**Kick-off: cobot welding cell on a table**

The state vocational-training authority is tendering for cells in which trainees teach a collaborative robot arm to MIG-weld small steel parts. Colleges move the cells between booths. We plan for 300 a year.

**Arm**
- Carries 10 kg at the tool face, because the colleges will also use it for handling exercises. Reaches at least 1,150 mm from the shoulder axis to the tool face.
- Tool face to ISO 9409-1-50-4-M6. Returns to a taught point within ±0.3 mm.
- Runs on 48 V DC and draws 350 W on average.
- Holds its full load in any pose when power fails. One emergency stop ends arc and motion. ISO 10218-1 applies.
- Joints sealed to IP54 against grinding dust, at 5 to 40 °C.

**Welding**
- 300 A, none of it through the arm. Booths have 230 V and 400 V, 32 A sockets.

**Table**
- Takes the colleges' clamps: 16 mm holes on a 50 mm grid.
- Top at least 1,050 × 700 mm and at most 1,350 × 900 mm; leads and pendants may overhang. Work height 750 to 950 mm.
- At least 1,000 × 450 mm clear in front of the arm's base.
- Rolls between booths, then stands firm without floor anchors.
- Stows clamps and consumables, 30 kg in each compartment, safe from spatter.

**Whole cell**
- At most 400 kg with power source and tooling, for the delivery lorry's tail lift.
- Factory cost at most €28,000.

We are machine builders with a turning, milling and sheet-metal shop. Dedicated tooling for the whole cell may cost €80,000. Two fitters build all the arms, so a fault has to show before an arm is closed up.

# The design

**What the load asks of the joints**

1. **The worst case is a straight, level arm.** Links of 613 and 570 mm and a 117 mm wrist step give 1,300 mm of reach. With the first two wrist axes turned the worst way, the tool face lies about 1.35 m out. There 10 kg asks 10 × 9.81 × 1.35 = 132 N m of the shoulder. The arm's own weight brings this to an estimated 286 N m. The elbow sees about 132 and the first wrist joint about 26.

**Where the arm stands**

2. **Arm and work share one table.** A separate pedestal would lose its taught points whenever a college moved either one. A gantry of three straight axes could not tilt the torch round a joint. The arm stands at the rear, on a 350 × 250 × 30 mm steel plate, which leaves 1,200 × 550 mm of the top in front.

3. **The plate bolts into the clamping grid.** Its four M16 screws stand 300 × 200 mm apart, in ordinary grid holes. The foot's M8 screws get 16 mm of thread in it; the 12 mm top alone could not give that.

4. **The table stands on feet and rolls on castors.** Four levelling feet lift the castors off the floor. The rear feet stand 285 mm behind the middle. With the arm stretched backwards, top, frame and drawers (about 169 kg) resist with 169 × 9.81 × 0.285 = 472 N m, against about 290 N m. That is a static margin only, so the controller must limit acceleration. The arm is folded in before the table is rolled.

**Six joints from three cartridges**

5. **Three joint sizes.** One large size throughout would need fewer part numbers. But a large joint weighs at least 5.7 kg more than a wrist joint, and three of those at the arm's end add at least 205 N m at the shoulder. The total, 491 N m or more, is over the reducer's 433 N m peak. Six sizes would double the patterns and spares. So base and shoulder share 152 mm joints, the elbow has 120 mm and the wrists 90 mm.

6. **Frameless motor and 100:1 strain wave gear.** These leave a hollow centre for wires and have almost no backlash, which the ±0.3 mm needs. A second encoder reads each output directly. Motor figures below are continuous torque × 100 × 0.7 efficiency.

| N m | Asked | Motor | Brake slips at | Reducer rated / peak |
|---|---|---|---|---|
| Shoulder | 286 | 301 | 360 | 178 / 433 |
| Elbow | 132 | 147 | 170 | 87 / 204 |
| Wrist 1 | 26 | 35 | 50 | 31 / 70 |

   The elbow's motor has a 20 mm stack. One of 18 mm would give 133 N m, only 1% over the 132 that a load at the tool face asks. A solid 10 kg steel cube is centred 54 mm further out and asks 132 + 10 × 9.81 × 0.054 = 137 N m. The longer motor and its joint weigh about 0.09 kg more, which adds 0.5 N m at the shoulder; the 286 includes it.

   Each output turns in a crossed roller bearing, which takes the tilting moment without a second bearing further along.

7. **A pin brake that can slip.** A spring drives a pin between six teeth on the rotor when power fails. A rigid toothed ring would pass the shock into the gear. This ring is clamped between two linings: 2 × 0.3 × 170 N × 35.5 mm = 3.6 N m at the large motor. It holds the load and slips below the reducer's peak. The linings' friction may be a sixth off, so each large and medium brake is measured on its rotor, and gets a wave spring that makes it slip at the torque in the table. The price is that a joint may sag up to 0.6° before the pin meets a tooth, about 14 mm at full stretch from the shoulder alone.

8. **Each joint is a cartridge.** Gear, motor, brake, encoders and drive board are built and tested on the bench, then go into the housing from the output side. The two fitters find faults there.

**Links that are light, stiff and cheap to tool**

9. **Sand-cast A356 housings, foot and elbow bend.** The bent hollow with its inner flange needs a core. Dies for five shapes would take the tooling money, at only 300 to 900 castings of each a year. The money goes into three moulds for the PC-ABS caps instead.

10. **Drawn 6061 tubes between the joints.** The upper arm is 118 × 4 mm. Even 433 N m stresses its bored ends only to about 12 N/mm², so stiffness sets the size. Both tubes are 394 mm long, which gives one cutting length. They are bonded to turned ends, with a dowel to clock each.

11. **Spigots with radial screws join the modules.** Sixteen M4, sixteen M3 or eight M3 screws lie under a rubber band. One screw is off pitch, so modules join one way only. Flanges with axial screws would stand out past the arm's round outside.

**Keeping current, heat and grit where they belong**

12. **Welding current stops at an 18 mm phenolic disc.** Screws from the arm end inside it, and screws from the torch thread into it; none runs from metal to metal. The work lead bolts to the bare underside of the top.

13. **Wires inside, torch lead outside.** 48 V, 0 V and CAN run through the hollow shafts from board to board. The 36 mm torch conduit cannot pass the wrist's 8 mm bore, so two posts carry it above the forearm.

14. **Sealed joints without fans.** An average of 350 W over six joints has to leave through the metal. Aluminium blocks lead each drive board's heat into the end shield. O-rings, gaskets and rings in the moving seams keep grit out; lip seals keep the gears' grease out of the motors.

15. **One stop chain.** The stop drops the welder's contactor at once and brakes the drives. Half a second later the 48 V goes and the pins fall in.

**A flat top within the tail lift's limit**

16. **A 12 mm S355 top, 1,200 × 800 mm, milled on both faces.** At 25 mm it would add about 90 kg and take the cell from 320 to 410 kg. The top rests on two 99 mm high aprons that are milled to one plane after welding; the rest of the frame stays 0.5 mm lower.

17. **Three drawers under a spatter tray.** Sparks fall through the grid holes, so the tray runs across above the drawers. Fronts have folded-in grips and need no handles.

**Making**

- Castings: milled or turned at their seats, then painted.
- Shafts: turned 42CrMo4 with ground seats. Gear cases and output flanges: turned 7075. Stator carriers and end shields: turned 6061.
- Frame: sawn box section, welded and powder coated. Drawers, tray and panels: laser-cut DC01, bent where needed.
- Bought: motors, reducers, bearings, encoders, solenoids, torch, power source, control box, slides, castors.

**Assembly and service**

1. Weld the frame, mill the aprons, coat; fit feet, castors, drawers, tray and top.
2. Set the large and medium brakes on their rotors. Mesh the gear while its cup is round; add the motor unit, turning the rotor slowly as the wave generator enters.
3. Fit encoders, brake solenoid and board; test the cartridge and screw it into its housing.
4. Join modules from the foot outward, threading the wires through.
5. Fit tool flange, teach ring, insulator and torch; connect the boards and test the wired arm; close the caps.
6. Add conduit, power source and controls; calibrate, test the stops and weld a sample.

For service, four screws free a cap and expose the board and its plugs.

**Check against the brief**

Three changes required below before release are not yet in the model: the controller's speed limit, an enabling switch and stronger castors.

- 10 kg payload: to be tested. For a solid 10 kg steel cube at full stretch, the elbow motor has 147 N m against 137, and the shoulder's 301 against 291. These thin margins rest on estimated weights and efficiency. Both have to be measured, with the motors' heat at 40 °C, and longer motors fitted if they fall short. A load centred more than about 90 mm beyond the tool face exceeds the first wrist motor's continuous torque. Shoulder and elbow exceed their reducers' rated torque at full stretch. Gear life there stays open: it has to be worked out for the colleges' use and put to the authority; larger reducers are the remedy.
- Reach 1,150 mm: met, 1,300 mm.
- Tool face: met, four M6 on 50 mm, 31.5 mm recess, 6 mm pin hole. ±0.3 mm: to be tested.
- 48 V: met, it feeds every drive board. 350 W: to be tested.
- Holding without power: to be tested at rest, missed in motion. The calculated slip torques exceed the load at every joint, but with the linings' friction a sixth low the shoulder's would do so by only 5%. Stronger brakes could overload the reducers, so those of shoulder and elbow are each set by measurement to the slip torque in the table above. An arm that is moving when power fails could still sink onto a trainee. Before release the controller must keep the arm slow enough for the brakes to stop it in time. That speed has to be worked out from the arm's inertia, its load and the time that a pin takes to drop, and proved by cutting the power with nobody in reach.
- Stop: to be tested. ISO 10218-1: not met yet; for teaching it asks for a three-position enabling switch, which has to be added.
- IP54 and 5 to 40 °C: to be tested.
- 300 A: source and torch are rated 350 A; heating to be tested. Arm insulated from the torch: met, by the 18 mm disc.
- Booth supplies: met; controller on 230 V, welder on 400 V, 32 A.
- Grid (16.2 mm holes, 50 mm apart), top size (1,200 × 800 mm) and height (850 mm): met. Clear area: met, 1,200 × 550 mm with tablet and loose tooling set aside.
- Rolling: not met yet with full drawers; the four castors are rated 120 kg each, and the table with arm, control box and tooling weighs about 270 kg before the drawers are filled. Another 3 × 30 kg makes 360, which takes the full rating when an uneven floor leaves three castors to carry it, so stronger ones are needed, and then a rolling test. Standing unanchored: met at rest, 472 N m against 290; moving, the acceleration limit has to be worked out, and the table's stand tested, also in a stop by the brakes, which no controller limits.
- Storage: the slides carry 40 kg and the heaviest drawer weighs about 7 kg; the sag of the 1.2 mm floors under 30 kg is to be tested. Spatter: to be tested.
- 400 kg: about 320 kg by estimate, to be weighed.
- €28,000 and €80,000: not costed; quotes are needed before release. Shared joint sizes, sand castings, stock tube and bought motors and reducers serve them.
- 300 a year: the processes suit it; fitters' hours are to be tested. Faults should show before closing: cartridges are tested on the bench, the wired arm before its caps go on.
- Another limit: all joints but the elbow can turn further, but with the torch lead fitted, programs must keep each axis within about half a turn.

design.py (build123d, millimetres) builds the pieces and their assembly, and ends with product, the parts list, where each made piece names the folder of its shop programs. Part 1 of 5:

FILE: design.py
"""Welding cell: a six-axis 10 kg arm with a MIG torch, on a perforated bench."""
import functools
import math
from collections import defaultdict
from dataclasses import dataclass

from build123d import *


# ---------------------------------------------------------------- the arm's sizes

SHOULDER_HEIGHT = 197  # J2 above the foot's sole
UPPER_ARM, FOREARM = 613, 570  # from axis to axis
ELBOW_STEP = 148  # from the upper arm's centre line to the forearm's
TOOL_REACH = 115  # from J5 to the tool face
POSE = (31.5, -10.5, 116.5, -19.5, -1.5, -47)  # J1 to J6, from the arm standing straight up
TRAVEL = (360, 360, 165, 360, 360, 360)  # each way
RATIO = 100

SEAM, SLIDING_RING = 1, 0.8  # the gap between two links, and the ring that fills it
SLIP_FIT, SPIGOT_FIT, PRESS_FIT, BOND_GAP, BAND_GRIP = 0.04, 0.1, 0.011, 0.06, 0.8  # on the diameter; the press fit is a ball bearing's
SOCKET_FIT = 0.02  # how much smaller than its socket a module's spigot is, so that the radial screws clamp the two and friction carries the load
SEAT_FIT = 0.02
CASE_PLAY = 0.3  # how much smaller than the output bearing a gear case is, so that the register alone centres it
REGISTER, REGISTER_FIT = (6, 1.5), 0.01  # the outer race's spigot for the gear case: how much wider than the raceway, and how high
CUP_RELIEF, SHAFT_COLLAR = 1, 1.5  # the inner race's step under the flexspline's diaphragm, and the output shaft's stop
CAM_GRIP, TUBE_GRIP = 0.0015, 0.002  # as shares of the diameter: a wave generator's bore under size, and an output shaft's seat over size
LEAD_IN, EDGE = 0.5, 0.3  # chamfers
CAST_STOCK = 2
ZERO_MARK = (1.5, 4, 0.4)  # the tick at a housing's seam: its cutter, length and depth
PIN_SLOT = 2
CLOCKING = 4  # one screw of each socket stands off its pitch, so that two modules join one way only
CORD, CORD_GROOVE = 1.5, (1.15, 2.1)  # O-ring, and the depth and length of its step or groove
GASKET, GASKET_GAP, GASKET_WIDTH = 1.5, 1, 4  # foam, and the gap that a cap's feet leave for it
SEAM_POINTS = 24  # round a cap's seam
CAP_WALL, CAP_LAND, CAP_SEAT, CAP_CROWN, CAP_BULGE = 2.2, 0.8, 2, 3, 0.025
PITCH = {2: 0.4, 2.5: 0.45, 3: 0.5, 4: 0.7, 5: 0.8, 6: 1, 8: 1.25, 10: 1.5, 12: 1.75, 16: 2, 20: 2.5}
CLEAR = {2: 2.4, 2.5: 2.9, 3: 3.4, 4: 4.5, 5: 5.5, 6: 6.6, 8: 9, 12: 13.5, 16: 17.5}
CAP_HEAD = {2: 3.8, 2.5: 4.5, 3: 5.5, 4: 7, 5: 8.5, 6: 10, 8: 13, 16: 24}
KEY = {2: 1.5, 2.5: 2, 3: 2.5, 4: 3, 5: 4, 6: 5, 8: 6, 16: 14}
NUTS = {8: (13, 6.8), 12: (18, 10.8), 16: (24, 14.8)}  # flats and height
WASHERS, SPRING_WASHER = {12: (13, 24, 2.5), 16: (17, 30, 3)}, (13, 29, 3)  # bore, outside and thickness
SUNK_HEAD, SUNK_UNDER = 2.24, 0.1  # times the thread, ISO 10642; how far such a head lies under a round face

# Angles on an end shield, counted from the branch
SOLENOID_ANGLE, LEAD_ANGLE = 95, 265
STANDOFF_ANGLES, SHIELD_SCREW_START = (25, 135, 225, 335), 75
STANDOFF, BOARD = 8, 1.6
SOLENOID_LENGTH, SOLENOID_PITCH, PIN_STROKE = 15, 1, 2.5
TRACK, READ_GAP, READER = 2.5, 0.3, (9, 20, 2)  # width of an encoder ring, its air gap, a read head's foot
READER_SCREWS, TRACK_RISE, TRACK_STEP = 14.5, (0.5, 4), 4  # the motor's ring and the output's over the shield, and how far the motor's lies further in
RING_LIP = 0.5  # the output's encoder ring stops with it on the end of its shaft
PLUG_LEVEL, BRAKE_ARCH = 2.2, 8.5  # over a drive board: the CAN plugs' contacts, and the brake's leads
ENCODER_LEAD, ENCODER_LEVEL, ENCODER_LOOP = 1.4, 1.5, 6  # its diameter, the height of its plug's contacts, and how far before the socket it turns round the board's rim
SHIELD_RIM, SHIELD_SCREW_AT, LEAD_NOTCH, BOARD_NOTCH = 1.5, 4, 9, 12
AIR_GAP, BRAKE_TEETH, LINING, CLUTCH_PLATE = 0.6, 6, 0.8, 1
WAVE_SPRING, WAVE_BITE = 2, 0.15  # a wave spring's working height, and how far it is drawn into each face
SEAL_ROOM, SHIM, END_PLAY = 2, 0.5, 0.05  # between lip seal and front bearing; the shim that is picked for each rotor, and the play that it leaves
SKIRT_LAP, SKIRT_SCREW_AT, SKIRT_ANGLES = 10, 5, (15, 105, 195, 315)  # the gear case's spigot in the stator carrier, and its screws, which go in one way only
HEAT_BLOCK, GAP_PAD = 6, 2.5  # thicknesses; the pad is squeezed to what the stand-offs leave
TERMINAL, TERMINAL_PINS, BUS_THREADS, PHASE_THREAD = (7, 6), 5, (4, 3), 3  # side and height, and the pins' square; 48 V and 0 V differ, so that a pair of lugs fits one way only
WIRE_LUGS = {"Heavy": (7, 0.8, 12.5, 5.4, 3.4, 6), "Light": (7, 0.8, 10.5, 3.6, 2.3, 4.5)}  # palm, its thickness, reach, barrel, its bore and length
LUG_SLEEVE = 0.5  # the insulation round a barrel: a lug that is turned meets its neighbours with this
BLOCK_DEPTH, BLOCK_HEIGHT, BLOCK_ENTRY = 8, 10, (3, 4, 6)  # the terminal block of a wrist's motor; its entries' diameter, height and depth
CAN_PAIR, BEND = 1.6, 3.2  # two cores of AWG 28; a wire's bends, in diameters
CABLE_WAY = 2  # how much wider than the hollow shaft the hole in an output flange is


@dataclass(frozen=True)
class Screws:
    """A ring of screws."""
    count: int
    thread: float
    length: float
    circle: float = 0
    start: float = 0


@dataclass(frozen=True)
class Size:
    """One size of joint. Its axis is z: the output face is z = 0, the cap lies above, and the branch points to +x."""
    name: str
    d: float  # across the seams
    height: float  # from the output face to the branch's axis
    branch: float  # from the joint's axis to the branch's face
    wall: float
    cut: tuple  # the cap's seam: under the branch's axis on the far side, and off the joint's axis on the branch
    cap_end: tuple  # the cap's end face: off the joint's axis, over the branch's axis, tilt, radius
    cap_screws: tuple  # along and across the seam, thread, length
    socket: tuple  # bore, depth, the spigot's wall
    band: tuple  # land, width, depth
    socket_screws: Screws
    output_bearing: tuple  # outside, raceway, the outer race's front and width, the inner race's front and back
    neck: float
    housing_screws: Screws
    case_flange: float
    case_screws: Screws
    output_screws: Screws
    flange_floor: float
    pilot: float
    gear: tuple  # size, circular spline's outside and width, cup's length, boss's outside, bore and height, the spline's pilot and its height
    spline_screws: Screws
    spline_seat: float
    skirt_screw: float  # its length
    cup_screws: Screws
    motor: tuple  # outside, stack, length over the windings, stator's bore, rotor's bore, bare rim, slots
    floor: float  # of the stator carrier
    bearing: tuple  # name, bore, outside, width: at the rotor shaft's nose, which takes the wave generator's pull into the cup
    rear: tuple  # the same at its tail, which takes its push when the load drives the motor
    steady: tuple  # the same, inside the wave generator
    seal: tuple  # the rotor shaft's nose, and the seal's outside and width
    shaft_bore: float
    tube_bore: float
    brake: tuple  # the ring's thickness, bore and tip, and the pin's radius
    solenoid: tuple  # pin, thread and body
    clutch: tuple  # across the flats of the brake ring's pilot; the spring's strip, waves, free height and working force
    brake_screws: Screws
    shield: float
    encoder: float
    readers: tuple  # the motor's and the output's read head: its angle; x and y of its socket's mouth, and the way that looks; how far to the side the lead comes up
    board: tuple  # outside, hole, circle of the stand-offs, foot and width of the solenoid's notch, foot of the leads', and x, y and radius of the notches for the cap's bosses
    plugs: tuple  # the mouths' radii for CAN from the centre and to the branch, and x and y of the brake's upright socket
    terminals: tuple  # x and y of 48 V, with 0 V mirrored; x, y and pitch of the motor's three
    heat_block: tuple  # y of its middle, length, width, and the span of its screws
    wires: tuple  # diameter of a bus wire in the hollow shaft and in the branch, and of a motor lead
    rating: tuple  # rated and peak torque and speed of the joint, and the brake's slip torque
    winding: tuple  # the motor's continuous torque and current, its peak torque and current, and its speed
    grams: tuple  # outer and inner race, circular spline, flexspline, wave generator, wound stack, end windings, rotor

    @property
    def r(self):
        return self.d / 2

    @property
    def sleeve(self):  # outside of gear case and stator carrier
        return self.neck - 0.5

    @property
    def seat(self):  # the housing's bore for the output bearing
        return self.output_bearing[0] + SPIGOT_FIT

    @property
    def race_middle(self):
        return self.output_bearing[2] + self.output_bearing[3] / 2

    @property
    def race_back(self):
        return self.output_bearing[2] + self.output_bearing[3]

    @property
    def shoulder(self):  # where the cartridge seats in the housing
        return self.race_back + self.case_flange

    @property
    def spline_back(self):
        return self.output_bearing[5] + self.gear[3]

    @property
    def spline_front(self):
        return self.spline_back - self.gear[2]

    @property
    def front_bearing(self):  # its front face
        return self.spline_back + self.seal[2] + SEAL_ROOM

    @property
    def thrust_seat(self):  # the carrier's shoulder under the front bearing's shim
        return self.front_bearing - END_PLAY - SHIM

    @property
    def stack_front(self):
        return self.spline_back + self.floor + 0.5 + (self.motor[2] - self.motor[1]) / 2

    @property
    def brake_front(self):
        return self.spline_back + self.floor + self.motor[2] + 1.5

    @property
    def clutch_seat(self):  # the rotor shaft's shoulder under the brake's spring
        return self.brake_front - LINING - CLUTCH_PLATE - WAVE_SPRING

    @property
    def preload_seat(self):
        return self.brake_front + self.brake[0] + LINING

    @property
    def shield_front(self):
        return self.brake_front + self.brake[0] + 0.7

    @property
    def shield_back(self):
        return self.shield_front + self.shield

    @property
    def rear_bearing(self):  # its front face
        return self.shield_back - 1 - self.rear[3]

    @property
    def motor_track(self):
        return self.shield_back + TRACK_RISE[0]

    @property
    def output_track(self):
        return self.shield_back + TRACK_RISE[1]

    @property
    def collar(self):  # of the rotor shaft, behind the magnet ring
        return self.motor[4] + 4

    @property
    def tail(self):  # of the rotor shaft, in the encoder's ring
        return self.rear[1] - 2

    @property
    def board_top(self):
        return self.shield_back + STANDOFF + BOARD


# Base, shoulder and elbow share one board; its fused terminal feeds the wrist, and is used at the elbow only
ARM_BOARD = {"board": (84, 17, 74, (25, 18), 39.5, (27, 34, 10)), "plugs": (15, 27, (16, 23.5)), "terminals": ((24, 9), (-1, -14.5, 12.5)), "heat_block": (-30.5, 36, 15, 28),
             "readers": ((58, (10.7, 38, 90), -4), (170, (-38, -6, 180), -11))}
FUSED_TERMINAL = (-14, 16)
LARGE = Size("Large", d=152, height=90, branch=97, wall=5.5, cut=(57, 57), cap_end=(19, 70, 18, 57), cap_screws=(64, 43, 3, 8),
             socket=(138, 14, 10.5), band=(1.1, 10.6, 0.7), socket_screws=Screws(16, 4, 12),
             output_bearing=(142, 112, 6, 18, 2, 26), neck=122, housing_screws=Screws(12, 5, 35, 132), case_flange=7.5, case_screws=Screws(3, 3, 25, 132, 15),
             output_screws=Screws(12, 6, 16, 90), flange_floor=7, pilot=70,
             gear=(32, 110, 14, 38, 52, 26, 5, 90, 3), spline_screws=Screws(12, 5, 25, 100), spline_seat=14, skirt_screw=12, cup_screws=Screws(8, 8, 16, 40),
             motor=(115, 25, 38, 87, 72, 2.8, 24), floor=8, bearing=("6806", 30, 42, 7), rear=("6806", 30, 42, 7), steady=("6804", 20, 32, 7), seal=(28, 35, 4), shaft_bore=22, tube_bore=17,
             brake=(2, 66, 100, 46), solenoid=(6, 10, 16), clutch=(63, 0.7, 4, 4.7, 170), brake_screws=Screws(6, 3, 6, 46, 30), shield=11.5, encoder=42,
             **ARM_BOARD, wires=(3.2, 3.2, 2.6), rating=(178, 433, 120, 3.6), winding=(4.3, 23, 6.2, 33, 2000), grams=(790, 1560, 500, 140, 280, 640, 280, 367))
MEDIUM = Size("Medium", d=120, height=68, branch=71, wall=4.5, cut=(40, 42), cap_end=(15, 59, 14, 44), cap_screws=(48, 32, 3, 8),
              socket=(110, 11, 7.5), band=(1, 8.4, 0.7), socket_screws=Screws(16, 3, 8),
              output_bearing=(110, 86, 5, 14, 2, 21), neck=94, housing_screws=Screws(12, 4, 30, 102), case_flange=6.5, case_screws=Screws(3, 3, 20, 102, 15),
              output_screws=Screws(8, 5, 16, 68), flange_floor=6, pilot=52,
              gear=(25, 85, 10, 32, 40, 20, 5.5, 67, 3), spline_screws=Screws(12, 4, 20, 75), spline_seat=13, skirt_screw=8, cup_screws=Screws(8, 6, 16, 30),
              motor=(85, 20, 31, 63, 51, 2.2, 18), floor=6.5, bearing=("6805", 25, 37, 7), rear=("6705", 25, 32, 4), steady=("6802", 15, 24, 5), seal=(24, 32, 4), shaft_bore=17, tube_bore=12,
              brake=(2, 46, 74, 34), solenoid=(5, 8, 14), clutch=(43, 0.45, 4, 4.5, 112), brake_screws=Screws(4, 3, 6, 37, 45), shield=8.3, encoder=36,
              **ARM_BOARD, wires=(2.2, 3.2, 2), rating=(87, 204, 180, 1.7), winding=(2.1, 18, 2.9, 24, 3000), grams=(375, 740, 215, 84, 126, 308, 132, 184))
SMALL = Size("Small", d=90, height=61, branch=55, wall=4.5, cut=(47, 36), cap_end=(9, 43, 14, 34), cap_screws=(41, 23.5, 2.5, 6),
             socket=(81, 10, 7.5), band=(1, 8.4, 0.7), socket_screws=Screws(8, 3, 8),
             output_bearing=(80, 60, 3.5, 10, 1, 15), neck=68, housing_screws=Screws(8, 3, 25, 74, 22.5), case_flange=6.5, case_screws=Screws(4, 3, 16, 74),
             output_screws=Screws(8, 4, 10, 48), flange_floor=5, pilot=36,
             gear=(17, 60, 6.5, 28, 27.2, 12, 4, 48, 2.5), spline_screws=Screws(12, 3, 16, 54), spline_seat=12, skirt_screw=8, cup_screws=Screws(6, 5, 10, 19),
             motor=(60, 10, 19, 43, 33, 1.8, 18), floor=5, bearing=("6802", 15, 24, 5), rear=("6802", 15, 24, 5), steady=("6800", 10, 19, 5), seal=(14, 20, 3), shaft_bore=11, tube_bore=8,
             brake=(1.5, 30, 52, 23.5), solenoid=(3, 6, 12), clutch=(28, 0.4, 3, 4, 50), brake_screws=Screws(4, 2, 5, 24, 45), shield=9.6, encoder=26, readers=((52, (9.5, 28, 90), -4.5), (190, (-29, 3, 180), 8)),
             board=(66, 9, 55, (15, 14), 27.5, (25, 25, 8)), plugs=(15, 19, (12.5, 17)), terminals=((17, 8.5), (-2, -10.5, 5)), heat_block=(-22, 28, 10, 20),
             wires=(2.2, 2.2, 1.6), rating=(31, 70, 180, 0.5), winding=(0.5, 4.2, 1, 8.4, 3000), grams=(160, 265, 80, 30, 45, 88, 50, 54))

FOOT_HEIGHT = SHOULDER_HEIGHT - LARGE.height - SEAM
FOOT_D, FOOT_RIM, FOOT_WAIST, FOOT_BLEND = 200, 10, (157, 70), 60  # the waist's diameter and height, and its radius
FOOT_BORE, FOOT_SEAT, SPOT_FACE = 146, 14, 1.5
FOOT_SCREWS = Screws(4, 8, 30, 176, 45)
FOOT_DOWEL, FOOT_DOWEL_CIRCLE, FOOT_DOWEL_DEPTH = (8, 40), 170, 11
FOOT_PLUG_HEIGHT, FOOT_PLUG_FACE, FOOT_PLUG_THREAD = 38, 83, 20
FOOT_PLUG_RECESS = 32  # the spot face on which the socket seals, with room for the plug's coupling nut
BEND_HEIGHT, BEND_BRANCH = ELBOW_STEP - MEDIUM.height - SEAM, 71
BEND_RADIUS, BEND_WALL = 62, 6.5
UPPER_LENGTH = UPPER_ARM - LARGE.branch - MEDIUM.branch
FORE_LENGTH = FOREARM - BEND_BRANCH - SMALL.branch
UPPER_TUBE, FORE_TUBE, TUBE_WALL = 118, 88, 4
TUBE_LAP, TUBE_GLUE, TUBE_BORING = 25, 0.2, 1  # the last two on the diameter: the bond line, and what is bored out of a tube's ends
TUBE_PIN, TUBE_PIN_ANGLE = (6, 8), 270  # one dowel in each plug clocks it, in a slot of the tube
UPPER_FLARE, FORE_FLARE, TUBE_COLLAR = (12, 46), (4, 45), 5  # straight part and whole length of a flare
FLARE_BLEND, FLARE_RUN_OUT = 10, 3

TOOL_LENGTH = TOOL_REACH - SMALL.height - SEAM
TOOL_RIM, TOOL_RECESS, TOOL_PIN = (63, 3), (31.5, 6), (6, 8)  # ISO 9409-1-50-4-M6
TOOL_SCREWS, TOOL_THREAD = Screws(4, 6, 45, 50, 45), 8
TOOL_ROOM, TOOL_FLOOR = 73, 15
TOOL_STEP, TOOL_WAIST = 16, 88
TOOL_PORT_AT, TOOL_PORT_FACE = 26, 43
TOOL_BOARD, TOOL_STANDOFFS, TOOL_PLUGS = 62, 50, 18
TOOL_POWER, TOOL_CAN = (-6.5, 7, 3.96, 4), (-17.5, -15.5)  # the power socket's mouth, pitch and height of contacts; the CAN's upright socket
SERVICE_COIL, BUS_CLIP = (21, 15.5), (5, 0.8, 6.5, 4.8)  # the bus's spare turn over the tool board: radius and height; its clip's width, band, offset and bore
TEACH_D, TEACH_LENGTH, TEACH_BORE, TEACH_LIP = 75, 31, 36, (78, 2, 5)  # the lip's diameter, its land, and where it runs out
TEACH_BUTTONS, TEACH_BUTTON_AT, TEACH_FACE, TEACH_LEAD = (90, 0), 17, 36.5, 160
TEACH_CABLE, TEACH_BUSH = 4, 6
BUTTON_THREAD, BUTTON_DEPTH, BUTTON_TABS = (12, 0.75, 12), 18, (2.5, 5)  # diameter, pitch and length; the tabs' spacing and length
GUIDE_BUTTON = (22, 13)
INSULATOR, ADAPTER_D, ADAPTER = 18, 80, 14
ADAPTER_SCREWS = Screws(4, 6, 20, 64)
MOUNT_PIN, PIN_REACH, PIN_SEAT = 5, 5, 7  # the torch mount's dowels: diameter, how far each stands out, and how deep it is pressed in
RING_PIN, ADAPTER_PINS, SADDLE_PINS = (30, 250), 44, (7.5, 34)  # radius and angle on the teach ring; their span in the adapter; offset and span on the saddle
BRACKET_WIDTH, BRACKET_THICK, BRACKET_HEEL, BRACKET_BEND = 25, 18, 30, 15
BRACKET_SCREWS = (-13, 12)
TORCH_OFFSET, TORCH_LEVEL, TORCH_TILT = 149, 138, 8  # the middle of the clamp, from the tool face
TORCH_D, NECK_D, NECK_BEND, NECK_RADIUS = 30, 16, 35, 70
TORCH_TOP, TORCH_NUT, NECK_START, NECK_STRAIGHT, NECK_END = -98, 66, 86, 140, 18  # along the torch, from the clamp
INSULATOR_SLEEVE, NOZZLE, STICK_OUT = 20, 68, 13
CLAMP_WIDTH, CLAMP_LENGTH, CLAMP_BACK, CLAMP_FRONT, CLAMP_GAP = 48, 44, 34, 19, 1
CLAMP_SCREWS, LEG_SCREWS = (38.5, 28), 22
CONDUIT = 36
BAND_WIDTH, BAND_THICK, LINER, LINER_SQUEEZE, BAND_EAR, BAND_BOSS = 20, 2, 3, 0.4, 17, 15
BAND_BEAD = (7, 1.5)  # width and height of the rib that is pressed along a band
UPPER_CLAMPS = (101, 389)  # along the upper arm's tube
FORE_CLAMPS = ((164, 67), (354, 72))  # along the forearm's tube, and the rod's angle
CONDUIT_RISE, ROD_LENGTH = 154, 75

# ---------------------------------------------------------------- the bench's sizes

TOP, TOP_LENGTH, TOP_DEPTH, TOP_THICK = 850, 1200, 800, 12
GRID, GRID_HOLE, TOP_CHAMFER = 50, 16.2, 1  # system 16
APRON_SKIM, FRAME_GAP = 1, 0.5  # what is milled off the two long aprons after welding, and how far the rest of the frame stays under the top
TOP_SCREWS = [(x, y) for x in (-450, -250, 250, 450) for y in (-290, 290)]
PLATE, PLATE_AT, PLATE_SCREWS = (350, 250, 30), (-25, 275), (300, 200)
ROBOT_OFFSET = 20  # behind the plate's middle
FRAME_X, FRAME_Y, POST, POST_WALL, RAIL_WALL = 510, 310, 50, 2, 4
POST_FOOT, FOOT_PAD = 78, 12
WELD_BUSH = (14, 12)  # hole and length of an M8 bush
RIVET_NUTS = {4: (6, 6.9, 0.5, 10, 4.5), 5: (7, 7.9, 0.5, 11.5, 5.5)}  # hole, head, its height, shank and thread
RIVET, RIVET_LEVEL, RIVET_ROW = (4.1, 8, 1.3, 8), 124, (-15, 260, 234)  # hole, head, its height and shank; the sills' rivets; the middle post's offset, first and pitch
WORK_STUD, LUG = (-450, 350), (13, 26, 2.6, 46, 14, 10, 18)  # the work lead's lug: hole, palm, its thickness, reach, barrel, its bore and length
WORK_LEAD = 13  # its diameter
LEAD_CLIP, LEAD_CLIP_AT = (20, 1.5, 18, WORK_LEAD), 100  # width, band, the screw's offset and bore; how far from the stud
SILL, SILL_HIGH, SILL_LOW, APRON = 112, 40, 20, 100
MIDDLE_POST = 5
POST_HOLE, POST_HOLE_PAIR, POST_HOLE_PITCH, POST_HOLE_FIRST, POST_PAIRS, POST_HOLE_OFFSET = 7, 25, 60, 157, 10, 10
DRAWER_PAIRS = (0, 4, 7)  # which pairs have screws in them
CARRIER_X, CARRIER_WIDTH, CASTOR_Y, CASTOR_HOLES = 395, 100, 200, (60, 80)
CASTOR, CASTOR_PLATE = (80, 36, 108), (85, 100)  # wheel, trail, height
SHELF_THICK, SHELF_SCREWS, SHELF_SCREW_GAP = 2, (110, 285), 38
SHELF_SLOT, SHELF_SLOTS_AT, SHELF_HOLE = (20, 3), (290, CARRIER_X), (442, 238, 6)
PANEL, PANEL_INSET = 1.5, 8
DRAWERS = ((557, 180), (375, 180), (133, 240))  # underside and height of each front
DRAWER_KINDS = {180: "Shallow", 240: "Deep"}
DRAWER_SHEET, DRAWER_GAP, DRAWER_LENGTH, DRAWER_LIFT, DRAWER_HEADROOM = 1.2, 2, 585, 28, 8
DRAWER_FLANGE = 18  # for the spot welds that hold front and back
GRIP_DEPTH, GRIP_STRIP, GRIP_SLOPE, GRIP_BACK = 26, 20, 45, 34
SLIDE_LENGTH, SLIDE_HEIGHT, SLIDE_THICK, SLIDE_TRAVEL, SLIDE_LIFT = 550, 45, 12.7, 400, 85
SLIDE_HOLES, SLIDE_DRAWER_HOLES = (268, 200), 150  # from a slide's middle
TRAY_HEIGHT, TRAY_AT = 45, (230, 767)  # the middle of its slides
TRAY_REACH = 410  # how far it runs on past them, so that no spatter falls into the top drawer

# ---------------------------------------------------------------- the equipment's sizes

WELDER_AT, WELDER = (-719, -475, 245), (265, 650, 445)  # middle of the front's lower edge; width, length, height
WELDER_LIP, WELDER_BROW, WELDER_BEVEL, PANEL_SUNK = (45, 308), 58, 18, 14  # the head's lip: forward and up; how far its top stands back; bevels; the panel's recess
TROLLEY_RIM, TROLLEY_DECK, TROLLEY_WING, TROLLEY_TRACK, TROLLEY_AXLES, TROLLEY_WHEEL = 205, 165, 8, 130, (153, 560), 125
WELDER_SOCKETS, SOCKET_BOSS = {"work": (-63, 203), "spare": (53, 203), "torch": (-65, 75)}, 8
PLUG_THREADS = {"work": (13, 4, 14), "torch": (36, 2, 12)}  # the ramp of a 35-50 twist plug, and a Euro connector's nut
CABINET_AT, CABINET, CABINET_CORNER, PLINTH = (185, 50), (230, 430, 322), 35, (205, 400, 89)
CABINET_DOOR, CABINET_SEAM = (64, 22), 1.5  # the door's edge, and its margin at top and foot
PENDANT, PENDANT_AT, STOP_BUTTON_AT = (53, 35, 140), (489, 700), 39
PENDANT_MAGNETS = (-40, 30)
CYCLE_BOX, CYCLE_HOLE, CYCLE_DROP, CYCLE_TURN, CYCLE_BUTTONS = (108, 70, 125), (-525, -375), 88, 14, 50
CYCLE_FOOT, KNOCK_OUT = 4, 22
HOOK_HEAD, HOOK_PLUG, HOOK_WIRE = (22, 1.5), (15.8, 10), 2  # diameter and height of its head, and of the plug in the bench's hole
TABLET, TABLET_AT, TABLET_TURN, TABLET_LEAN = (290, 200, 20), (371, -149), -22, 20
COUPON, COUPON_AT, COUPONS = (200, 62, 5), (-142, 115), 10
STOPS, STOP, STOP_ROW, CLAMP_ROW, CLAMP_REACH, CLAMP_SWING = 6, (25, 100, 18), 225, 375, 100, 5
CLAMP_LEVELS = (32, 65)
MAGNET_SQUARES = {"Large": (140, 25, -387, 315), "Medium": (100, 18, -344, 338), "Small": (58, 14, -305, 345)}  # height, thickness, place
MAINS_PLUGS = {"Mains plug": (39.5, 62, 8.4, (-150, 560), 90), "Welder mains plug": (70, 165, 14, (-440, 650), -90)}  # diameter, length, cord, place and turn
POINTER_AT, SPARE_TIP_AT, OFFCUT_AT = (0, -194), (50, -150), (115, 272)

UNDERSIDE = TOP - TOP_THICK
FRAME_TOP, APRON_FOOT = UNDERSIDE - FRAME_GAP, UNDERSIDE + APRON_SKIM - APRON
INNER_X, INNER_Y = FRAME_X - POST, FRAME_Y - POST
BAY_LEFT, BAY_RIGHT = INNER_X + MIDDLE_POST - POST / 2, INNER_X - MIDDLE_POST - POST / 2
BAY_X = BAY_LEFT / 2 - INNER_X
SHELF_LEVEL = SILL + SILL_HIGH + SHELF_THICK

# ---------------------------------------------------------------- features that many pieces share

UP, DOWN = (Align.CENTER, Align.CENTER, Align.MIN), (Align.CENTER, Align.CENTER, Align.MAX)
FLIP = Rot(180, 0, 0)


def sin(angle):
    return math.sin(math.radians(angle))


def cos(angle):
    return math.cos(math.radians(angle))


def polar(radius, angle, z=0):
    return (radius * cos(angle), radius * sin(angle), z)


def circle_of(screws, z, flip=False):
    """Places on a bolt circle, looking up, or down if flipped."""
    turn = FLIP if flip else Location()
    return [Pos(polar(screws.circle / 2, screws.start + 360 * k / screws.count, z)) * turn for k in range(screws.count)]


def radial(radius, angle, z):
    """A place on a round face, looking outward."""
    return Location(Plane(polar(radius, angle, z), x_dir=(0, 0, 1), z_dir=polar(1, angle)))


def outline(corners):
    """Radius and height of each point of a turned section, from corners (diameter, z) or (diameter, z, chamfer)."""
    points, plain = [], [(c[0] / 2, c[1]) for c in corners]
    for k, corner in enumerate(corners):
        if len(corner) == 2:
            points.append(plain[k])
            continue
        for other in (plain[k - 1], plain[(k + 1) % len(plain)]):
            share = corner[2] / math.dist(plain[k], other)
            points.append(tuple(a + (b - a) * share for a, b in zip(plain[k], other)))
    return points


def section(corners, place=Location()):
    """A turned section as a face, ready to revolve about z."""
    return Face(Wire.make_polygon([(place * Pos(r, 0, z)).position for r, z in outline(corners)]))


def blended(corners, blends):
    """A turned section with some of its corners rounded, each to its radius."""
    face = section(corners)
    for (d, z), radius in blends.items():
        face = face.fillet_2d(radius, [face.vertices().sort_by_distance((d / 2, 0, z))[0]])
    return face


def ring_section(inner, outer, z0, z1, edge=0):
    corners = [(inner, z0), (outer, z0), (outer, z1), (inner, z1)]
    return [(*c, edge) if edge and c[0] else c for c in corners]


def turned(corners, place=Location()):
    """A solid of revolution about the z axis of that place."""
    return Solid.revolve(section(corners), 360, Axis.Z).moved(place)


@dataclass(frozen=True)
class Holes:
    """Like holes. Each place lies at a hole's mouth and looks out of the metal. A tapped hole is drawn at the thread's outside."""
    places: list
    d: float
    depth: float
    kind: str = "drill"  # or "tap", "ream"
    through: bool = True
    sink: float = 0  # diameter of a countersink
    bore: tuple = ()  # diameter and depth of a counterbore or spot face
    pitch: float = 0  # of a fine thread
    above: float = 0  # how far the mouth is cleared

    @property
    def lead(self):
        return self.pitch or PITCH[self.d]

    @property
    def drilled(self):
        """Diameter and depth that the drill leaves."""
        if self.kind == "tap":
            return round(round((self.d - self.lead) / 0.05) * 0.05, 2), self.depth + (0 if self.through else 2 * self.lead)
        return (self.d - 0.2, self.depth + (0 if self.through else 1)) if self.kind == "ream" else (self.d, self.depth)


def drill(*patterns):
    """Cuts patterns of holes from the part that is being built."""
    for holes in patterns:
        mouth = [(holes.d, holes.above)]
        if holes.sink:
            mouth = [(holes.sink + 2, 1), (holes.sink, 0), (holes.d, (holes.d - holes.sink) / 2)]
        if holes.bore:
            mouth = [(holes.bore[0], holes.above), (holes.bore[0], -holes.bore[1]), (holes.d, -holes.bore[1])]
        core, deep = holes.drilled
        tip = [(0, -deep)] if holes.through else [(core, -holes.depth), (core, -deep), (0, -deep - 0.18 * core)]
        corners = list(dict.fromkeys([(0, mouth[0][1]), *mouth, (holes.d, -holes.depth), *tip]))
        add([turned(corners, place) for place in holes.places], mode=Mode.SUBTRACT)


def cut_pin_slot(place, d, depth):
    """A slot along a place's x, in the part that is being built. The place looks out of the metal."""
    with BuildSketch(Plane(place), mode=Mode.PRIVATE) as slot:
        SlotCenterToCenter(PIN_SLOT, d)
    extrude(slot.sketch, amount=-depth, mode=Mode.SUBTRACT)


def lathe_piece(corners, *patterns):
    """A turned piece with its holes."""
    with BuildPart() as piece:
        revolve(section(corners), Axis.Z)
        drill(*patterns)
    return piece.part


def threads(holes):
    """The tapped holes of a bought part, as product lists them."""
    return [{"male": False, "d": holes.d, "pitch": holes.lead, "from": list(p.position), "to": list((p * Pos(0, 0, -holes.depth)).position)} for p in holes.places]


# ---------------------------------------------------------------- sockets and spigots between the modules

def socket_angles(j):
    count = j.socket_screws.count
    return [(k + 0.5) * 360 / count + (CLOCKING if k == 0 else 0) for k in range(count)]


def socket_screw_level(j):
    return j.band[0] + j.band[1] / 2


def socket_holes(j, mouth):
    """Countersunk holes under the band. The mouth looks into the socket."""
    m, floor = j.socket_screws.thread, j.r - j.band[2] - SUNK_UNDER
    return Holes([mouth * radial(floor, a, socket_screw_level(j)) for a in socket_angles(j)], m + 0.2, floor - j.socket[0] / 2 + 0.5, sink=SUNK_HEAD * m)


def band_groove(j):
    land, width, depth = j.band
    return ring_section(j.d - 2 * depth, j.d + 44, land, land + width)


def cut_socket(j, mouth):
    bore, depth, _ = j.socket
    add(turned([(0, -1), (bore + 2 * LEAD_IN + 2, -1), (bore, LEAD_IN), (bore, depth), (0, depth)], mouth), mode=Mode.SUBTRACT)
    add(turned(band_groove(j), mouth), mode=Mode.SUBTRACT)
    drill(socket_holes(j, mouth))


def spigot_corners(j, end):
    """From the spigot's bore round its end and the O-ring's step."""
    bore, _, wall = j.socket
    step = bore - 2 * CORD_GROOVE[0]
    return [(bore - 2 * wall, end, EDGE), (step, end, EDGE), (step, end + CORD_GROOVE[1]), (bore - SOCKET_FIT, end + CORD_GROOVE[1], EDGE)]


def spigot_holes(j, face):
    """Radial threads for a socket whose face lies at that height. They lie outside the O-ring, and so are blind."""
    s, wall = j.socket_screws, j.r - j.band[2] - SUNK_UNDER - j.socket[0] / 2
    places = [radial(j.socket[0] / 2, -a, face - socket_screw_level(j)) for a in socket_angles(j)]
    return Holes(places, s.thread, s.length - wall + 1.5 * PITCH[s.thread], "tap", through=False)


def make_band(j):
    return lathe_piece(band_section(j))


def band_section(j):
    land, width, depth = j.band
    return ring_section(j.d - 2 * depth - BAND_GRIP, j.d + 1, land + 0.1, land + width - 0.1)


def make_sliding_ring(j):
    with BuildPart() as ring:
        with BuildSketch():
            Circle(j.r - 0.2)
            Circle(j.socket[0] / 2 + 0.2, mode=Mode.SUBTRACT)
        extrude(amount=SLIDING_RING)
    return ring.part


# ---------------------------------------------------------------- housings, caps and the elbow bend

def oval_halves(points):
    """Two smooth curves through an even number of points that lie mirrored about y = 0 and start on that plane."""
    count, edges = len(points) // 2, []
    for half in (points[:count + 1], points[:1] + points[:count - 1:-1]):
        ways = [Vector(0, (8 * half[1].Y - half[2].Y) / 6, 0), Vector(0, (half[-3].Y - 8 * half[-2].Y) / 6, 0)]
        edges.append(Edge.make_spline(half, ways, parameters=list(range(count + 1)), scale=False))
    return edges


def oval(points):
    return Face(Wire(oval_halves(points)))


def lofted(*runs):
    """A solid through runs of ovals. Each run is one smooth skin, and starts on the oval that the last one ends on."""
    faces = [oval(runs[0][0]), oval(runs[-1][-1])]
    for run in runs:
        for side in zip(*map(oval_halves, run)):
            faces += Shell.make_loft([Wire([edge]) for edge in side]).faces()
    return Solid(Shell(faces)).fix()


def elbow(r, height, branch, full, swell=0.0):
    """A smooth bend from the plane z = 0 to the plane x = branch, lofted through ellipses that fan out from its inner corner.
    full: 2 gives a round outer corner, 6 a nearly mitred one."""
    def corner(a, b, angle, power):
        return ((cos(angle) / a) ** power + (sin(angle) / b) ** power) ** (-1 / power)

    sections = []
    for angle in range(0, 91, 5):
        inner, outer = corner(branch - r, height - r, angle, min(full, 2.6)), corner(branch + r, height + r, angle, full)
        way, half = Vector(-cos(angle), 0, sin(angle)), (outer - inner) / 2
        centre, wide = Vector(branch, 0, 0) + way * (inner + half), Vector(0, r * (1 + swell * sin(2 * angle) ** 2), 0)
        sections.append([centre + way * (half * cos(15 * k)) + wide * sin(15 * k) for k in range(24)])
    return lofted(sections)


def branch_mouth(height, branch):
    return Location(Plane((branch, 0, height), x_dir=(0, 0, 1), z_dir=(-1, 0, 0)))


def seam_slope(j):
    return math.degrees(math.atan2(j.r + j.cut[0], j.r + j.cut[1]))


def seam_plane(j):
    """The cap's underside: x runs up the slope toward the branch."""
    slope = seam_slope(j)
    return Plane(((j.cut[1] - j.r) / 2, 0, j.height + (j.r - j.cut[0]) / 2), x_dir=(cos(slope), 0, sin(slope)), z_dir=(-sin(slope), 0, cos(slope)))


def cap_screw_places(j):
    return [Pos(sx * j.cap_screws[0], sy * j.cap_screws[1]) for sx in (-1, 1) for sy in (-1, 1)]


@functools.cache
def housing_skin(j):
    return elbow(j.r, j.height, j.branch, 6, 0.035)


def beyond_seam(j, lift):
    return Solid.make_cylinder(2 * j.d, j.d, seam_plane(j).offset(lift))


def socket_collar(j, mouth):
    """The metal round a socket, and the bore that the core leaves in it."""
    bore, depth, _ = j.socket
    collar = turned([(0, -1), (j.d + 12, -1), (j.d + 12, depth + 10), (bore - 10, depth + 4), (0, depth + 4)], mouth)
    core = [(0, -CAST_STOCK), (bore - 2 * CAST_STOCK, -CAST_STOCK), (bore - 2 * CAST_STOCK, depth - CAST_STOCK), (bore - 8, depth - CAST_STOCK), (bore - 8, depth + 6), (0, depth + 6)]
    return collar, turned(core, mouth)


def seat_depth(j):
    """The end of the housing's inner flange."""
    return j.shoulder + housing_holes(j).drilled[1] + 2.5


def mitred_bores(j):
    mitre, r = Plane((0, 0, j.height), z_dir=(1, 0, 1)), j.r - j.wall
    barrel = Solid.make_cylinder(r, j.height + j.d).split(mitre, Keep.BOTTOM)
    return barrel.fuse(Solid.make_cylinder(r, j.branch + j.d, Plane(branch_mouth(j.height, j.branch))).split(mitre, Keep.TOP))


def cartridge_way(j):
    """As cored, with stock on the seat and in the neck."""
    bore, neck, seat = j.output_bearing[0] - 2 * CAST_STOCK, j.neck - 2 * CAST_STOCK, seat_depth(j)
    return turned([(0, -CAST_STOCK), (bore, -CAST_STOCK), (bore, j.shoulder - CAST_STOCK), (neck, j.shoulder - CAST_STOCK), (neck, seat - 1.5), (j.neck + 1, seat - 1.5),
                   (j.neck + 1, j.shield_back + 1), (0, j.shield_back + 1)])


@functools.cache
def housing_room(j):
    """What the core leaves hollow"""
    seat = seat_depth(j)
    collar, socket_core = socket_collar(j, branch_mouth(j.height, j.branch))
    flange = turned([(0, -1), (j.d + 24, -1), (j.d + 24, seat + 5), (j.neck, seat), (0, seat)])
    boss = 1.7 * j.cap_screws[2]
    bosses = [turned([(0, 6), (2 * boss, 6), (2 * boss, -11), (boss, -14), (0, -14)], seam_plane(j).location * p) for p in cap_screw_places(j)]
    socket_core = socket_core.cut(Solid.make_cylinder(j.output_bearing[0] / 2 + 3, seat - 3))  # the wall round the seat
    return mitred_bores(j).cut(flange).cut(collar).cut(*bosses).fuse(cartridge_way(j)).fuse(socket_core)


def cartridge_screw_places(j, z):
    """None where the cap's seam comes down to the seat. With that gap, all screws go in only if the cartridge is turned the right way."""
    return [p for p in circle_of(j.housing_screws, z, flip=True) if p.position.X > -0.45 * j.housing_screws.circle]


def housing_holes(j):
    s = j.housing_screws
    return Holes(cartridge_screw_places(j, j.shoulder), s.thread, s.length - j.output_bearing[3] - j.case_flange + 1.5 * PITCH[s.thread], "tap", through=False)


def housing_cap_holes(j):
    _, _, m, length = j.cap_screws
    return Holes([seam_plane(j).offset(-GASKET_GAP).location * p for p in cap_screw_places(j)], m, length - CAP_SEAT - GASKET_GAP + 1.5 * PITCH[m], "tap", through=False)


def zero_mark_place(j):
    return Pos(ZERO_MARK[2] - ZERO_MARK[0] / 2 - j.r, 0)


def race_groove(j):
    """Floor, front and back of the groove for an O-ring on the outer race. A wrist has it, as its cap's seam opens the seat behind the race"""
    depth, length = CORD_GROOVE
    return j.output_bearing[0] + 2 * depth, j.race_middle - length / 2, j.race_middle + length / 2


def make_housing(j):
    bore = j.seat
    with BuildPart() as housing:
        add(housing_skin(j))
        add(beyond_seam(j, -GASKET_GAP), mode=Mode.SUBTRACT)
        add(housing_room(j), mode=Mode.SUBTRACT)
        seat = [(0, -1), (bore + 2 * LEAD_IN + 2, -1), (bore, LEAD_IN), (bore, j.shoulder), (j.neck, j.shoulder), (j.neck, seat_depth(j)), (0, seat_depth(j))]
        revolve(section(seat), Axis.Z, mode=Mode.SUBTRACT)  # the cartridge's seat
        if j is SMALL:
            revolve(section(ring_section(j.neck, *race_groove(j))), Axis.Z, mode=Mode.SUBTRACT)
        cut_socket(j, branch_mouth(j.height, j.branch))
        drill(housing_holes(j), housing_cap_holes(j))
        with Locations(zero_mark_place(j)):
            Cylinder(ZERO_MARK[0] / 2, ZERO_MARK[1], align=UP, mode=Mode.SUBTRACT)
    return housing.part


@functools.cache
def seam_outline(j):
    """Points round the cap's seam, in the seam's plane, at even steps from its upper end."""
    plane = seam_plane(j)
    face = housing_skin(j).cut(beyond_seam(j, 0)).faces().filter_by(GeomType.PLANE).sort_by(SortBy.AREA)[-1]
    fine = sorted((plane.to_local_coords(p) for p in face.outer_wire().positions([k / 1440 for k in range(1440)])), key=lambda p: math.atan2(p.Y, p.X) % math.tau)
    upper = [Vector(p.X, p.Y) for p in fine[:721:1440 // SEAM_POINTS]]
    upper[0], upper[-1] = Vector(upper[0].X, 0), Vector(upper[-1].X, 0)
    return upper + [Vector(p.X, -p.Y) for p in upper[-2:0:-1]]


def outward(points, k):
    along = points[(k + 1) % len(points)] - points[k - 1]
    return Vector(along.Y, -along.X).normalized()


def inset(points, by):
    return [p - outward(points, k) * by for k, p in enumerate(points)]


def cap_end_place(j):
    """The end face, in the cap's own coordinates."""
    off, over, tilt, _ = j.cap_end
    return seam_plane(j).location.inverse() * Pos(-off, 0, j.height + over) * Rot(0, -tilt, 0)


@functools.cache
def cap_body(j, wall=0.0):
    """The cap as a solid, or with a wall the room inside it: a tapered side from the seam to a tilted, bevelled end face."""
    end, radius = cap_end_place(j), j.cap_end[3]
    seam = [p + Vector(0, 0, CAP_LAND) for p in seam_outline(j)]
    rim = [(end * Pos(polar(radius - 1.5, 360 * k / SEAM_POINTS, 1.5 * CAP_CROWN))).position for k in range(SEAM_POINTS)]
    normals = [(seam[(k + 1) % SEAM_POINTS] - seam[k - 1]).cross(rim[k] - seam[k]).normalized() for k in range(SEAM_POINTS)]
    near, far = (seam[0] + rim[0]) / 2, (seam[SEAM_POINTS // 2] + rim[SEAM_POINTS // 2]) / 2
    across = (near - far).cross(Vector(0, 1, 0))
    waist = [a + (b - a) * ((near - a).dot(across) / (b - a).dot(across)) for a, b in zip(seam, rim)]
    rings = []
    for points, bulge in ((seam, 0), (waist, CAP_BULGE), (rim, 0)):
        up = (points[0] - points[SEAM_POINTS // 2]).cross(Vector(0, 1, 0)).normalized()
        flat = [n - up * n.dot(up) for n in normals]
        rings.append([p + n * ((bulge * (b - a).length - wall) / max(n.dot(n), 0.4)) for p, n, a, b in zip(points, flat, seam, rim)])
    land = [p + outward(rings[0], k) * 0.05 - Vector(0, 0, CAP_LAND) for k, p in enumerate(rings[0])]
    side = lofted([land, rings[0]], rings)
    bevel, top = 0.17 * radius, CAP_CROWN - wall
    above = [(0, top), (2 * (radius - bevel), top), (2 * (radius + 2 * bevel), top - 3 * CAP_CROWN), (2 * (radius + 2 * bevel), 30), (0, 30)]
    return side.cut(turned(above, end))


def cap_wells(j):
    """The drafted wells that the screw heads sit in."""
    well = CAP_HEAD[j.cap_screws[2]] + 0.7
    return [turned([(0, CAP_SEAT), (well, CAP_SEAT), (well + 1.6, CAP_SEAT + 45), (0, CAP_SEAT + 45)], p) for p in cap_screw_places(j)]


def cap_screw_holes(j):
    hole = CLEAR[j.cap_screws[2]]
    return [turned([(0, -GASKET_GAP), (hole + 0.1, -GASKET_GAP), (hole, CAP_SEAT), (0, CAP_SEAT)], p) for p in cap_screw_places(j)]


def cap_foot_d(j):
    return CAP_HEAD[j.cap_screws[2]] + 0.4


def cap_feet(j):
    """The screws draw these down on the housing, which sets the gasket's squeeze"""
    return [turned([(0, -GASKET_GAP), (cap_foot_d(j) - 0.1, -GASKET_GAP), (cap_foot_d(j), 0), (0, 0)], p) for p in cap_screw_places(j)]


@functools.cache
def cap_room(j):
    """The hollow of a cap, less the bosses round its wells, each tied to the wall"""
    boss = CAP_HEAD[j.cap_screws[2]] + 3.7
    room = cap_body(j, CAP_WALL)
    for p in cap_screw_places(j):
        nearest = min(range(SEAM_POINTS), key=lambda k: (seam_outline(j)[k] - p.position).length)
        way = outward(seam_outline(j), nearest)
        with BuildSketch(Plane(p.position - Vector(0, 0, 1), x_dir=way, z_dir=(0, 0, 1)), mode=Mode.PRIVATE) as tie:
            with Locations((10, 0)):
                SlotCenterToCenter(20, boss)
        room = room.cut(extrude(tie.sketch, amount=50, taper=-1, mode=Mode.PRIVATE))
    return room.solids().sort_by(SortBy.VOLUME)[-1]


def make_cap(j):
    with BuildPart() as cap:
        add(cap_body(j))
        add(cap_room(j), mode=Mode.SUBTRACT)
        add(cap_feet(j))
        add(cap_wells(j) + cap_screw_holes(j), mode=Mode.SUBTRACT)
    return cap.part


def gasket_shape(j):
    """Outline of a cap's gasket, with an ear round each of the cap's feet"""
    hole = cap_foot_d(j) / 2 + 0.05
    ear = hole + 3.2
    window = oval(inset(seam_outline(j), 0.3 + GASKET_WIDTH)).cut(*[Face(Wire.make_circle(ear)).moved(p) for p in cap_screw_places(j)])
    holes = [Face(Wire.make_circle(hole)).moved(p) for p in cap_screw_places(j)]
    return oval(inset(seam_outline(j), 0.3)).cut(window, *holes).faces()[0]


def make_gasket(j):
    with BuildPart() as gasket:
        extrude(gasket_shape(j), amount=GASKET, dir=(0, 0, 1))
    return gasket.part


BEND_MOUTHS = (Location(), branch_mouth(BEND_HEIGHT, BEND_BRANCH))


@functools.cache
def bend_skin():
    return elbow(MEDIUM.r, BEND_HEIGHT, BEND_BRANCH, 2.2)

@functools.cache
def bend_room():
    (collar_a, core_a), (collar_b, core_b) = (socket_collar(MEDIUM, mouth) for mouth in BEND_MOUTHS)
    centre = Vector(BEND_RADIUS, 0, BEND_HEIGHT - BEND_RADIUS)
    start = Face(Wire.make_circle(MEDIUM.r - BEND_WALL, Plane.XY.offset(centre.Z)))
    lead = Solid.make_cylinder(MEDIUM.r - BEND_WALL, centre.Z)
    return Solid.revolve(start, 90, Axis(centre, (0, 1, 0))).fuse(lead).cut(collar_a).cut(collar_b).fuse(core_a).fuse(core_b)


def make_elbow_bend():
    with BuildPart() as bend:
        add(bend_skin())
        add(bend_room(), mode=Mode.SUBTRACT)
        for mouth in BEND_MOUTHS:
            cut_socket(MEDIUM, mouth)
    return bend.part


# ---------------------------------------------------------------- foot and tubes

FOOT_MOUTH = Pos(0, 0, FOOT_HEIGHT) * FLIP
FOOT_SLOT = (Pos(-FOOT_DOWEL_CIRCLE / 2, 0) * FLIP, FOOT_DOWEL[0] + SLIP_FIT, FOOT_DOWEL_DEPTH)


def foot_room(stock):
    """The cored wall, from the sole up"""
    bore, depth, _ = LARGE.socket
    return [(FOOT_BORE + stock / 8, -stock), (FOOT_BORE - 5, 40), (bore - 8, FOOT_HEIGHT - depth - 8), (bore - 10, FOOT_HEIGHT + stock)]


def foot_blank(stock=0.0, cored=True):
    """The foot as cast, with stock on both end faces and in the socket."""
    outside = [(FOOT_D + stock / 15, -stock), (FOOT_D - 0.7, FOOT_RIM), FOOT_WAIST, (LARGE.d + 0.8, FOOT_HEIGHT - 14), (LARGE.d - stock / 17, FOOT_HEIGHT + stock)]
    inside = foot_room(stock)[::-1] if cored else [(0, FOOT_HEIGHT + stock), (0, -stock)]
    with BuildPart() as foot:
        revolve(blended(outside + inside, {FOOT_WAIST: FOOT_BLEND}), Axis.Z)
        with BuildSketch(Plane.XY.offset(FOOT_SEAT + SPOT_FACE)) as pocket:
            with Locations((FOOT_SCREWS.circle / 2, 0)):
                Polygon((-8.6, -6.5), (30, -26), (30, 26), (-8.6, 6.5), align=None)
            fillet(pocket.vertices().group_by(Axis.X)[0], 8)
        pocket = extrude(amount=FOOT_HEIGHT, taper=-1.1, mode=Mode.PRIVATE)
        with PolarLocations(0, FOOT_SCREWS.count, FOOT_SCREWS.start):
            add(pocket, mode=Mode.SUBTRACT)
    return foot.part


def foot_holes():
    screws = Holes(circle_of(FOOT_SCREWS, FOOT_SEAT + SPOT_FACE), CLEAR[8], FOOT_SEAT + SPOT_FACE, bore=(16, SPOT_FACE), above=20)
    dowel = Holes([Pos(FOOT_DOWEL_CIRCLE / 2, 0) * FLIP], FOOT_DOWEL[0], FOOT_DOWEL_DEPTH, "ream", through=False)
    plug = Holes([radial(FOOT_PLUG_FACE + 1, 90, FOOT_PLUG_HEIGHT)], FOOT_PLUG_THREAD, 18, "tap", bore=(FOOT_PLUG_RECESS, 1), pitch=1.5, above=14)
    return screws, dowel, plug


def make_foot():
    with BuildPart() as foot:
        add(foot_blank())
        cut_socket(LARGE, FOOT_MOUTH)
        drill(*foot_holes())
        cut_pin_slot(*FOOT_SLOT)
    return foot.part


def lap_bore(tube):
    return tube - 2 * TUBE_WALL + TUBE_BORING


def flare_blends(j, tube, straight, length):
    """The corners at both ends of a flare's cone, with their radii. A collar has none."""
    return dict.fromkeys([(j.d, straight), (tube, length - FLARE_RUN_OUT)] if length > TUBE_COLLAR else [], FLARE_BLEND)


def tube_end_section(j, tube, straight, length):
    """A spigot, a collar that flares down to the tube, and the plug that is bonded into the tube."""
    bore, depth, wall = j.socket
    plug = lap_bore(tube) - TUBE_GLUE
    inside = min(bore - 2 * wall, tube - 2 * TUBE_WALL - 8)
    flare = [(inside, length - 4 - FLARE_RUN_OUT), (bore - 2 * wall, straight - 2)] if inside < bore - 2 * wall else []
    return [*spigot_corners(j, 0.3 - depth), (bore - SOCKET_FIT, 0), (j.d, 0, EDGE), *(flare_blends(j, tube, straight, length) or [(j.d, straight)]), (tube, length), (plug, length),
            (plug, length + TUBE_LAP, 1), (inside, length + TUBE_LAP, EDGE), *flare]


TUBE_ENDS = {"Upper arm flare": (LARGE, UPPER_TUBE, *UPPER_FLARE), "Upper arm collar": (MEDIUM, UPPER_TUBE, 2, TUBE_COLLAR),
             "Forearm flare": (MEDIUM, FORE_TUBE, *FORE_FLARE), "Forearm collar": (SMALL, FORE_TUBE, 2, TUBE_COLLAR)}
UPPER_TUBE_LENGTH = UPPER_LENGTH - UPPER_FLARE[1] - TUBE_COLLAR
FORE_TUBE_LENGTH = FORE_LENGTH - FORE_FLARE[1] - TUBE_COLLAR


def tube_end_holes(name):
    """The spigot's threads and the dowel's hole, drilled in one jig. A collar faces the other way than its flare."""
    j, tube, _, length = TUBE_ENDS[name]
    mouth = radial((lap_bore(tube) - TUBE_GLUE) / 2, TUBE_PIN_ANGLE if name.endswith("flare") else -TUBE_PIN_ANGLE, length + TUBE_LAP / 2)
    wall = (lap_bore(tube) - min(d for d, *_ in tube_end_section(*TUBE_ENDS[name]))) / 2
    return spigot_holes(j, 0), Holes([mouth], TUBE_PIN[0], wall + 0.5, "ream")


def make_tube_end(name):
    with BuildPart() as end:
        revolve(blended(tube_end_section(*TUBE_ENDS[name]), flare_blends(*TUBE_ENDS[name])), Axis.Z)
        drill(*tube_end_holes(name))
    return end.part


ARM_TUBES = {"Upper arm": (UPPER_TUBE, UPPER_TUBE_LENGTH), "Forearm": (FORE_TUBE, FORE_TUBE_LENGTH)}


def arm_tube_section(link):
    """Both ends are faced and bored for their plugs"""
    d, length = ARM_TUBES[link]
    bore, seat, deep = d - 2 * TUBE_WALL, lap_bore(d), TUBE_LAP + 1
    return [(seat, 0, LEAD_IN), (d, 0), (d, length), (seat, length, LEAD_IN), (seat, length - deep), (bore, length - deep - 1), (bore, deep + 1), (seat, deep)]


def arm_tube_slots(link):
    """They run along the tube, so that the plugs' shoulders alone set the link's length and square it. The epoxy fills their ends"""
    d, length = ARM_TUBES[link]
    return [(radial(d / 2, TUBE_PIN_ANGLE, z), TUBE_PIN[0] + SLIP_FIT, TUBE_WALL + 0.5) for z in (TUBE_LAP / 2, length - TUBE_LAP / 2)]


def make_arm_tube(link):
    with BuildPart() as tube:
        revolve(section(arm_tube_section(link)), Axis.Z)
        for slot in arm_tube_slots(link):
            cut_pin_slot(*slot)
    return tube.part


# ---------------------------------------------------------------- the joint cartridges: made pieces

def output_flange_section(j):
    bore, depth, wall = j.socket
    race, front = j.output_bearing[1], j.output_bearing[4]
    floor, way = front - j.flange_floor, j.steady[1] + CABLE_WAY
    return [*spigot_corners(j, -SEAM - depth), (bore - SOCKET_FIT, -0.2, EDGE), (race - 2, -0.2), (race - 2, front), (j.pilot - SLIP_FIT, front),
            (j.pilot - SLIP_FIT, front + 2, EDGE), (way, front + 2, EDGE), (way, floor, 1), (bore - 2 * wall, floor)]


def output_flange_holes(j):
    s = j.output_screws
    return Holes(circle_of(s, j.output_bearing[4] - j.flange_floor, flip=True), CLEAR[s.thread], j.flange_floor), spigot_holes(j, -SEAM)


def make_output_flange(j):
    return lathe_piece(output_flange_section(j), *output_flange_holes(j))


def output_shaft_section(j):
    """Pressed into the inner race as far as its collar; the steady bearing slips on it."""
    seat, slip, collar = j.steady[1] * (1 + TUBE_GRIP), j.steady[1] - 0.02, j.steady[1] + SHAFT_COLLAR
    front, step, end = j.output_bearing[4] + 3, j.output_bearing[5] + 2, j.output_track + TRACK
    return [(j.tube_bore, front, EDGE), (collar, front), (collar, front + SHAFT_COLLAR), (seat, front + SHAFT_COLLAR), (seat, step), (slip, step + 1), (slip, end, EDGE), (j.tube_bore, end, EDGE)]


def make_output_shaft(j):
    return lathe_piece(output_shaft_section(j))


def register(j):
    """Where the gear case is centred on the output bearing."""
    return j.output_bearing[1] + REGISTER[0]


def gear_case_section(j):
    """Its bore centres the circular spline by its pilot, and its spigot takes the stator carrier's skirt."""
    bore, race = j.output_bearing[:2]
    spigot, seat, floor = j.gear[1] - SPIGOT_FIT, j.spline_front, j.race_back + REGISTER[1] + 0.5
    return [(register(j), j.race_back, EDGE), (bore - CASE_PLAY, j.race_back, EDGE), (bore - CASE_PLAY, j.shoulder, LEAD_IN), (j.sleeve, j.shoulder), (j.sleeve, seat - SKIRT_LAP, EDGE),
            (spigot, seat - SKIRT_LAP), (spigot, seat, LEAD_IN), (j.gear[7], seat, EDGE), (j.gear[7], seat - j.spline_seat, EDGE), (race + 1.5, seat - j.spline_seat), (race + 1.5, floor), (register(j), floor)]


def skirt_screw_places(j, radius):
    return [radial(radius, angle, j.spline_front - SKIRT_SCREW_AT) for angle in SKIRT_ANGLES]


def gear_case_holes(j):
    wall, deep = (j.gear[1] - j.gear[7]) / 2, j.skirt_screw - (j.sleeve - j.gear[1]) / 2 + 0.9
    through = wall < deep + 2.5
    return (Holes(cartridge_screw_places(j, j.race_back), CLEAR[j.housing_screws.thread], j.case_flange),
            Holes(circle_of(j.case_screws, j.race_back, flip=True), j.case_screws.thread, j.case_flange, "tap"),
            Holes(circle_of(j.spline_screws, j.spline_front), CLEAR[j.spline_screws.thread], j.spline_seat),
            Holes(skirt_screw_places(j, j.gear[1] / 2), 3, wall + 0.2 if through else deep, "tap", through))


def make_gear_case(j):
    return lathe_piece(gear_case_section(j), *gear_case_holes(j))


def winding_room(j):
    return j.motor[0] - 2 * j.motor[5] + 1


def carrier_section(j):
    """Its skirt is centred on the circular spline, and runs on it before the wave generator meets the cup."""
    spline, stator, seat, floor = j.gear[1], j.motor[0], j.bearing[2] + SEAT_FIT, j.thrust_seat
    skirt, end = j.spline_front - SKIRT_LAP + 0.5, j.shield_back - SHIELD_RIM
    return [(spline, skirt, LEAD_IN), (j.sleeve, skirt, EDGE), (j.sleeve, end, EDGE), (stator, end, LEAD_IN), (stator, j.stack_front),
            (seat, j.stack_front, EDGE), (seat, floor), (j.seal[1], floor), (j.seal[1], j.spline_back, EDGE), (spline, j.spline_back)]


def carrier_recess(j):
    """The room for the front windings, round the bearing's hub."""
    return j.bearing[2] + 6, winding_room(j), j.spline_back + j.floor, j.stack_front


def shield_screw_places(j, radius):
    return [radial(radius, SHIELD_SCREW_START + 120 * k, j.shield_back - SHIELD_RIM - SHIELD_SCREW_AT) for k in range(3)]


def carrier_holes(j):
    return [Holes(places(j, j.sleeve / 2 - SUNK_UNDER), 3.2, (j.sleeve - bore) / 2 + 0.2, sink=SUNK_HEAD * 3) for places, bore in ((skirt_screw_places, j.gear[1]), (shield_screw_places, j.motor[0]))]


def make_stator_carrier(j):
    with BuildPart() as carrier:
        revolve(section(carrier_section(j)), Axis.Z)
        revolve(section(ring_section(*carrier_recess(j))), Axis.Z, mode=Mode.SUBTRACT)
        drill(*carrier_holes(j))
    return carrier.part


def shaft_nose(j):
    return j.spline_front - 1.5


def rotor_shaft_section(j):
    """Nose and tail are stepped down, so that each bearing is pressed over its own seat only."""
    nose, journal, shoulder, drum, pilot = j.seal[0], j.bearing[1] + PRESS_FIT, j.bearing[1] + 3, j.motor[4] - BOND_GAP, j.brake[1] - 0.2
    front, seat, face, stack_back, end = shaft_nose(j), j.front_bearing + j.bearing[3], j.stack_front + 1.5, j.stack_front + j.motor[1], j.motor_track + TRACK
    return [(j.shaft_bore, front, EDGE), (nose, front, LEAD_IN), (nose, j.front_bearing - 1), (journal, j.front_bearing - 1, EDGE), (journal, seat), (shoulder, seat), (shoulder, face),
            (drum, face, LEAD_IN), (drum, stack_back), (j.collar, stack_back), (j.collar, j.clutch_seat), (pilot, j.clutch_seat), (pilot, j.preload_seat, EDGE), (shoulder, j.preload_seat),
            (shoulder, j.rear_bearing), (journal, j.rear_bearing), (journal, j.motor_track, EDGE), (j.tail, j.motor_track), (j.tail, end, 0.2), (j.shaft_bore, end, 0.2)]
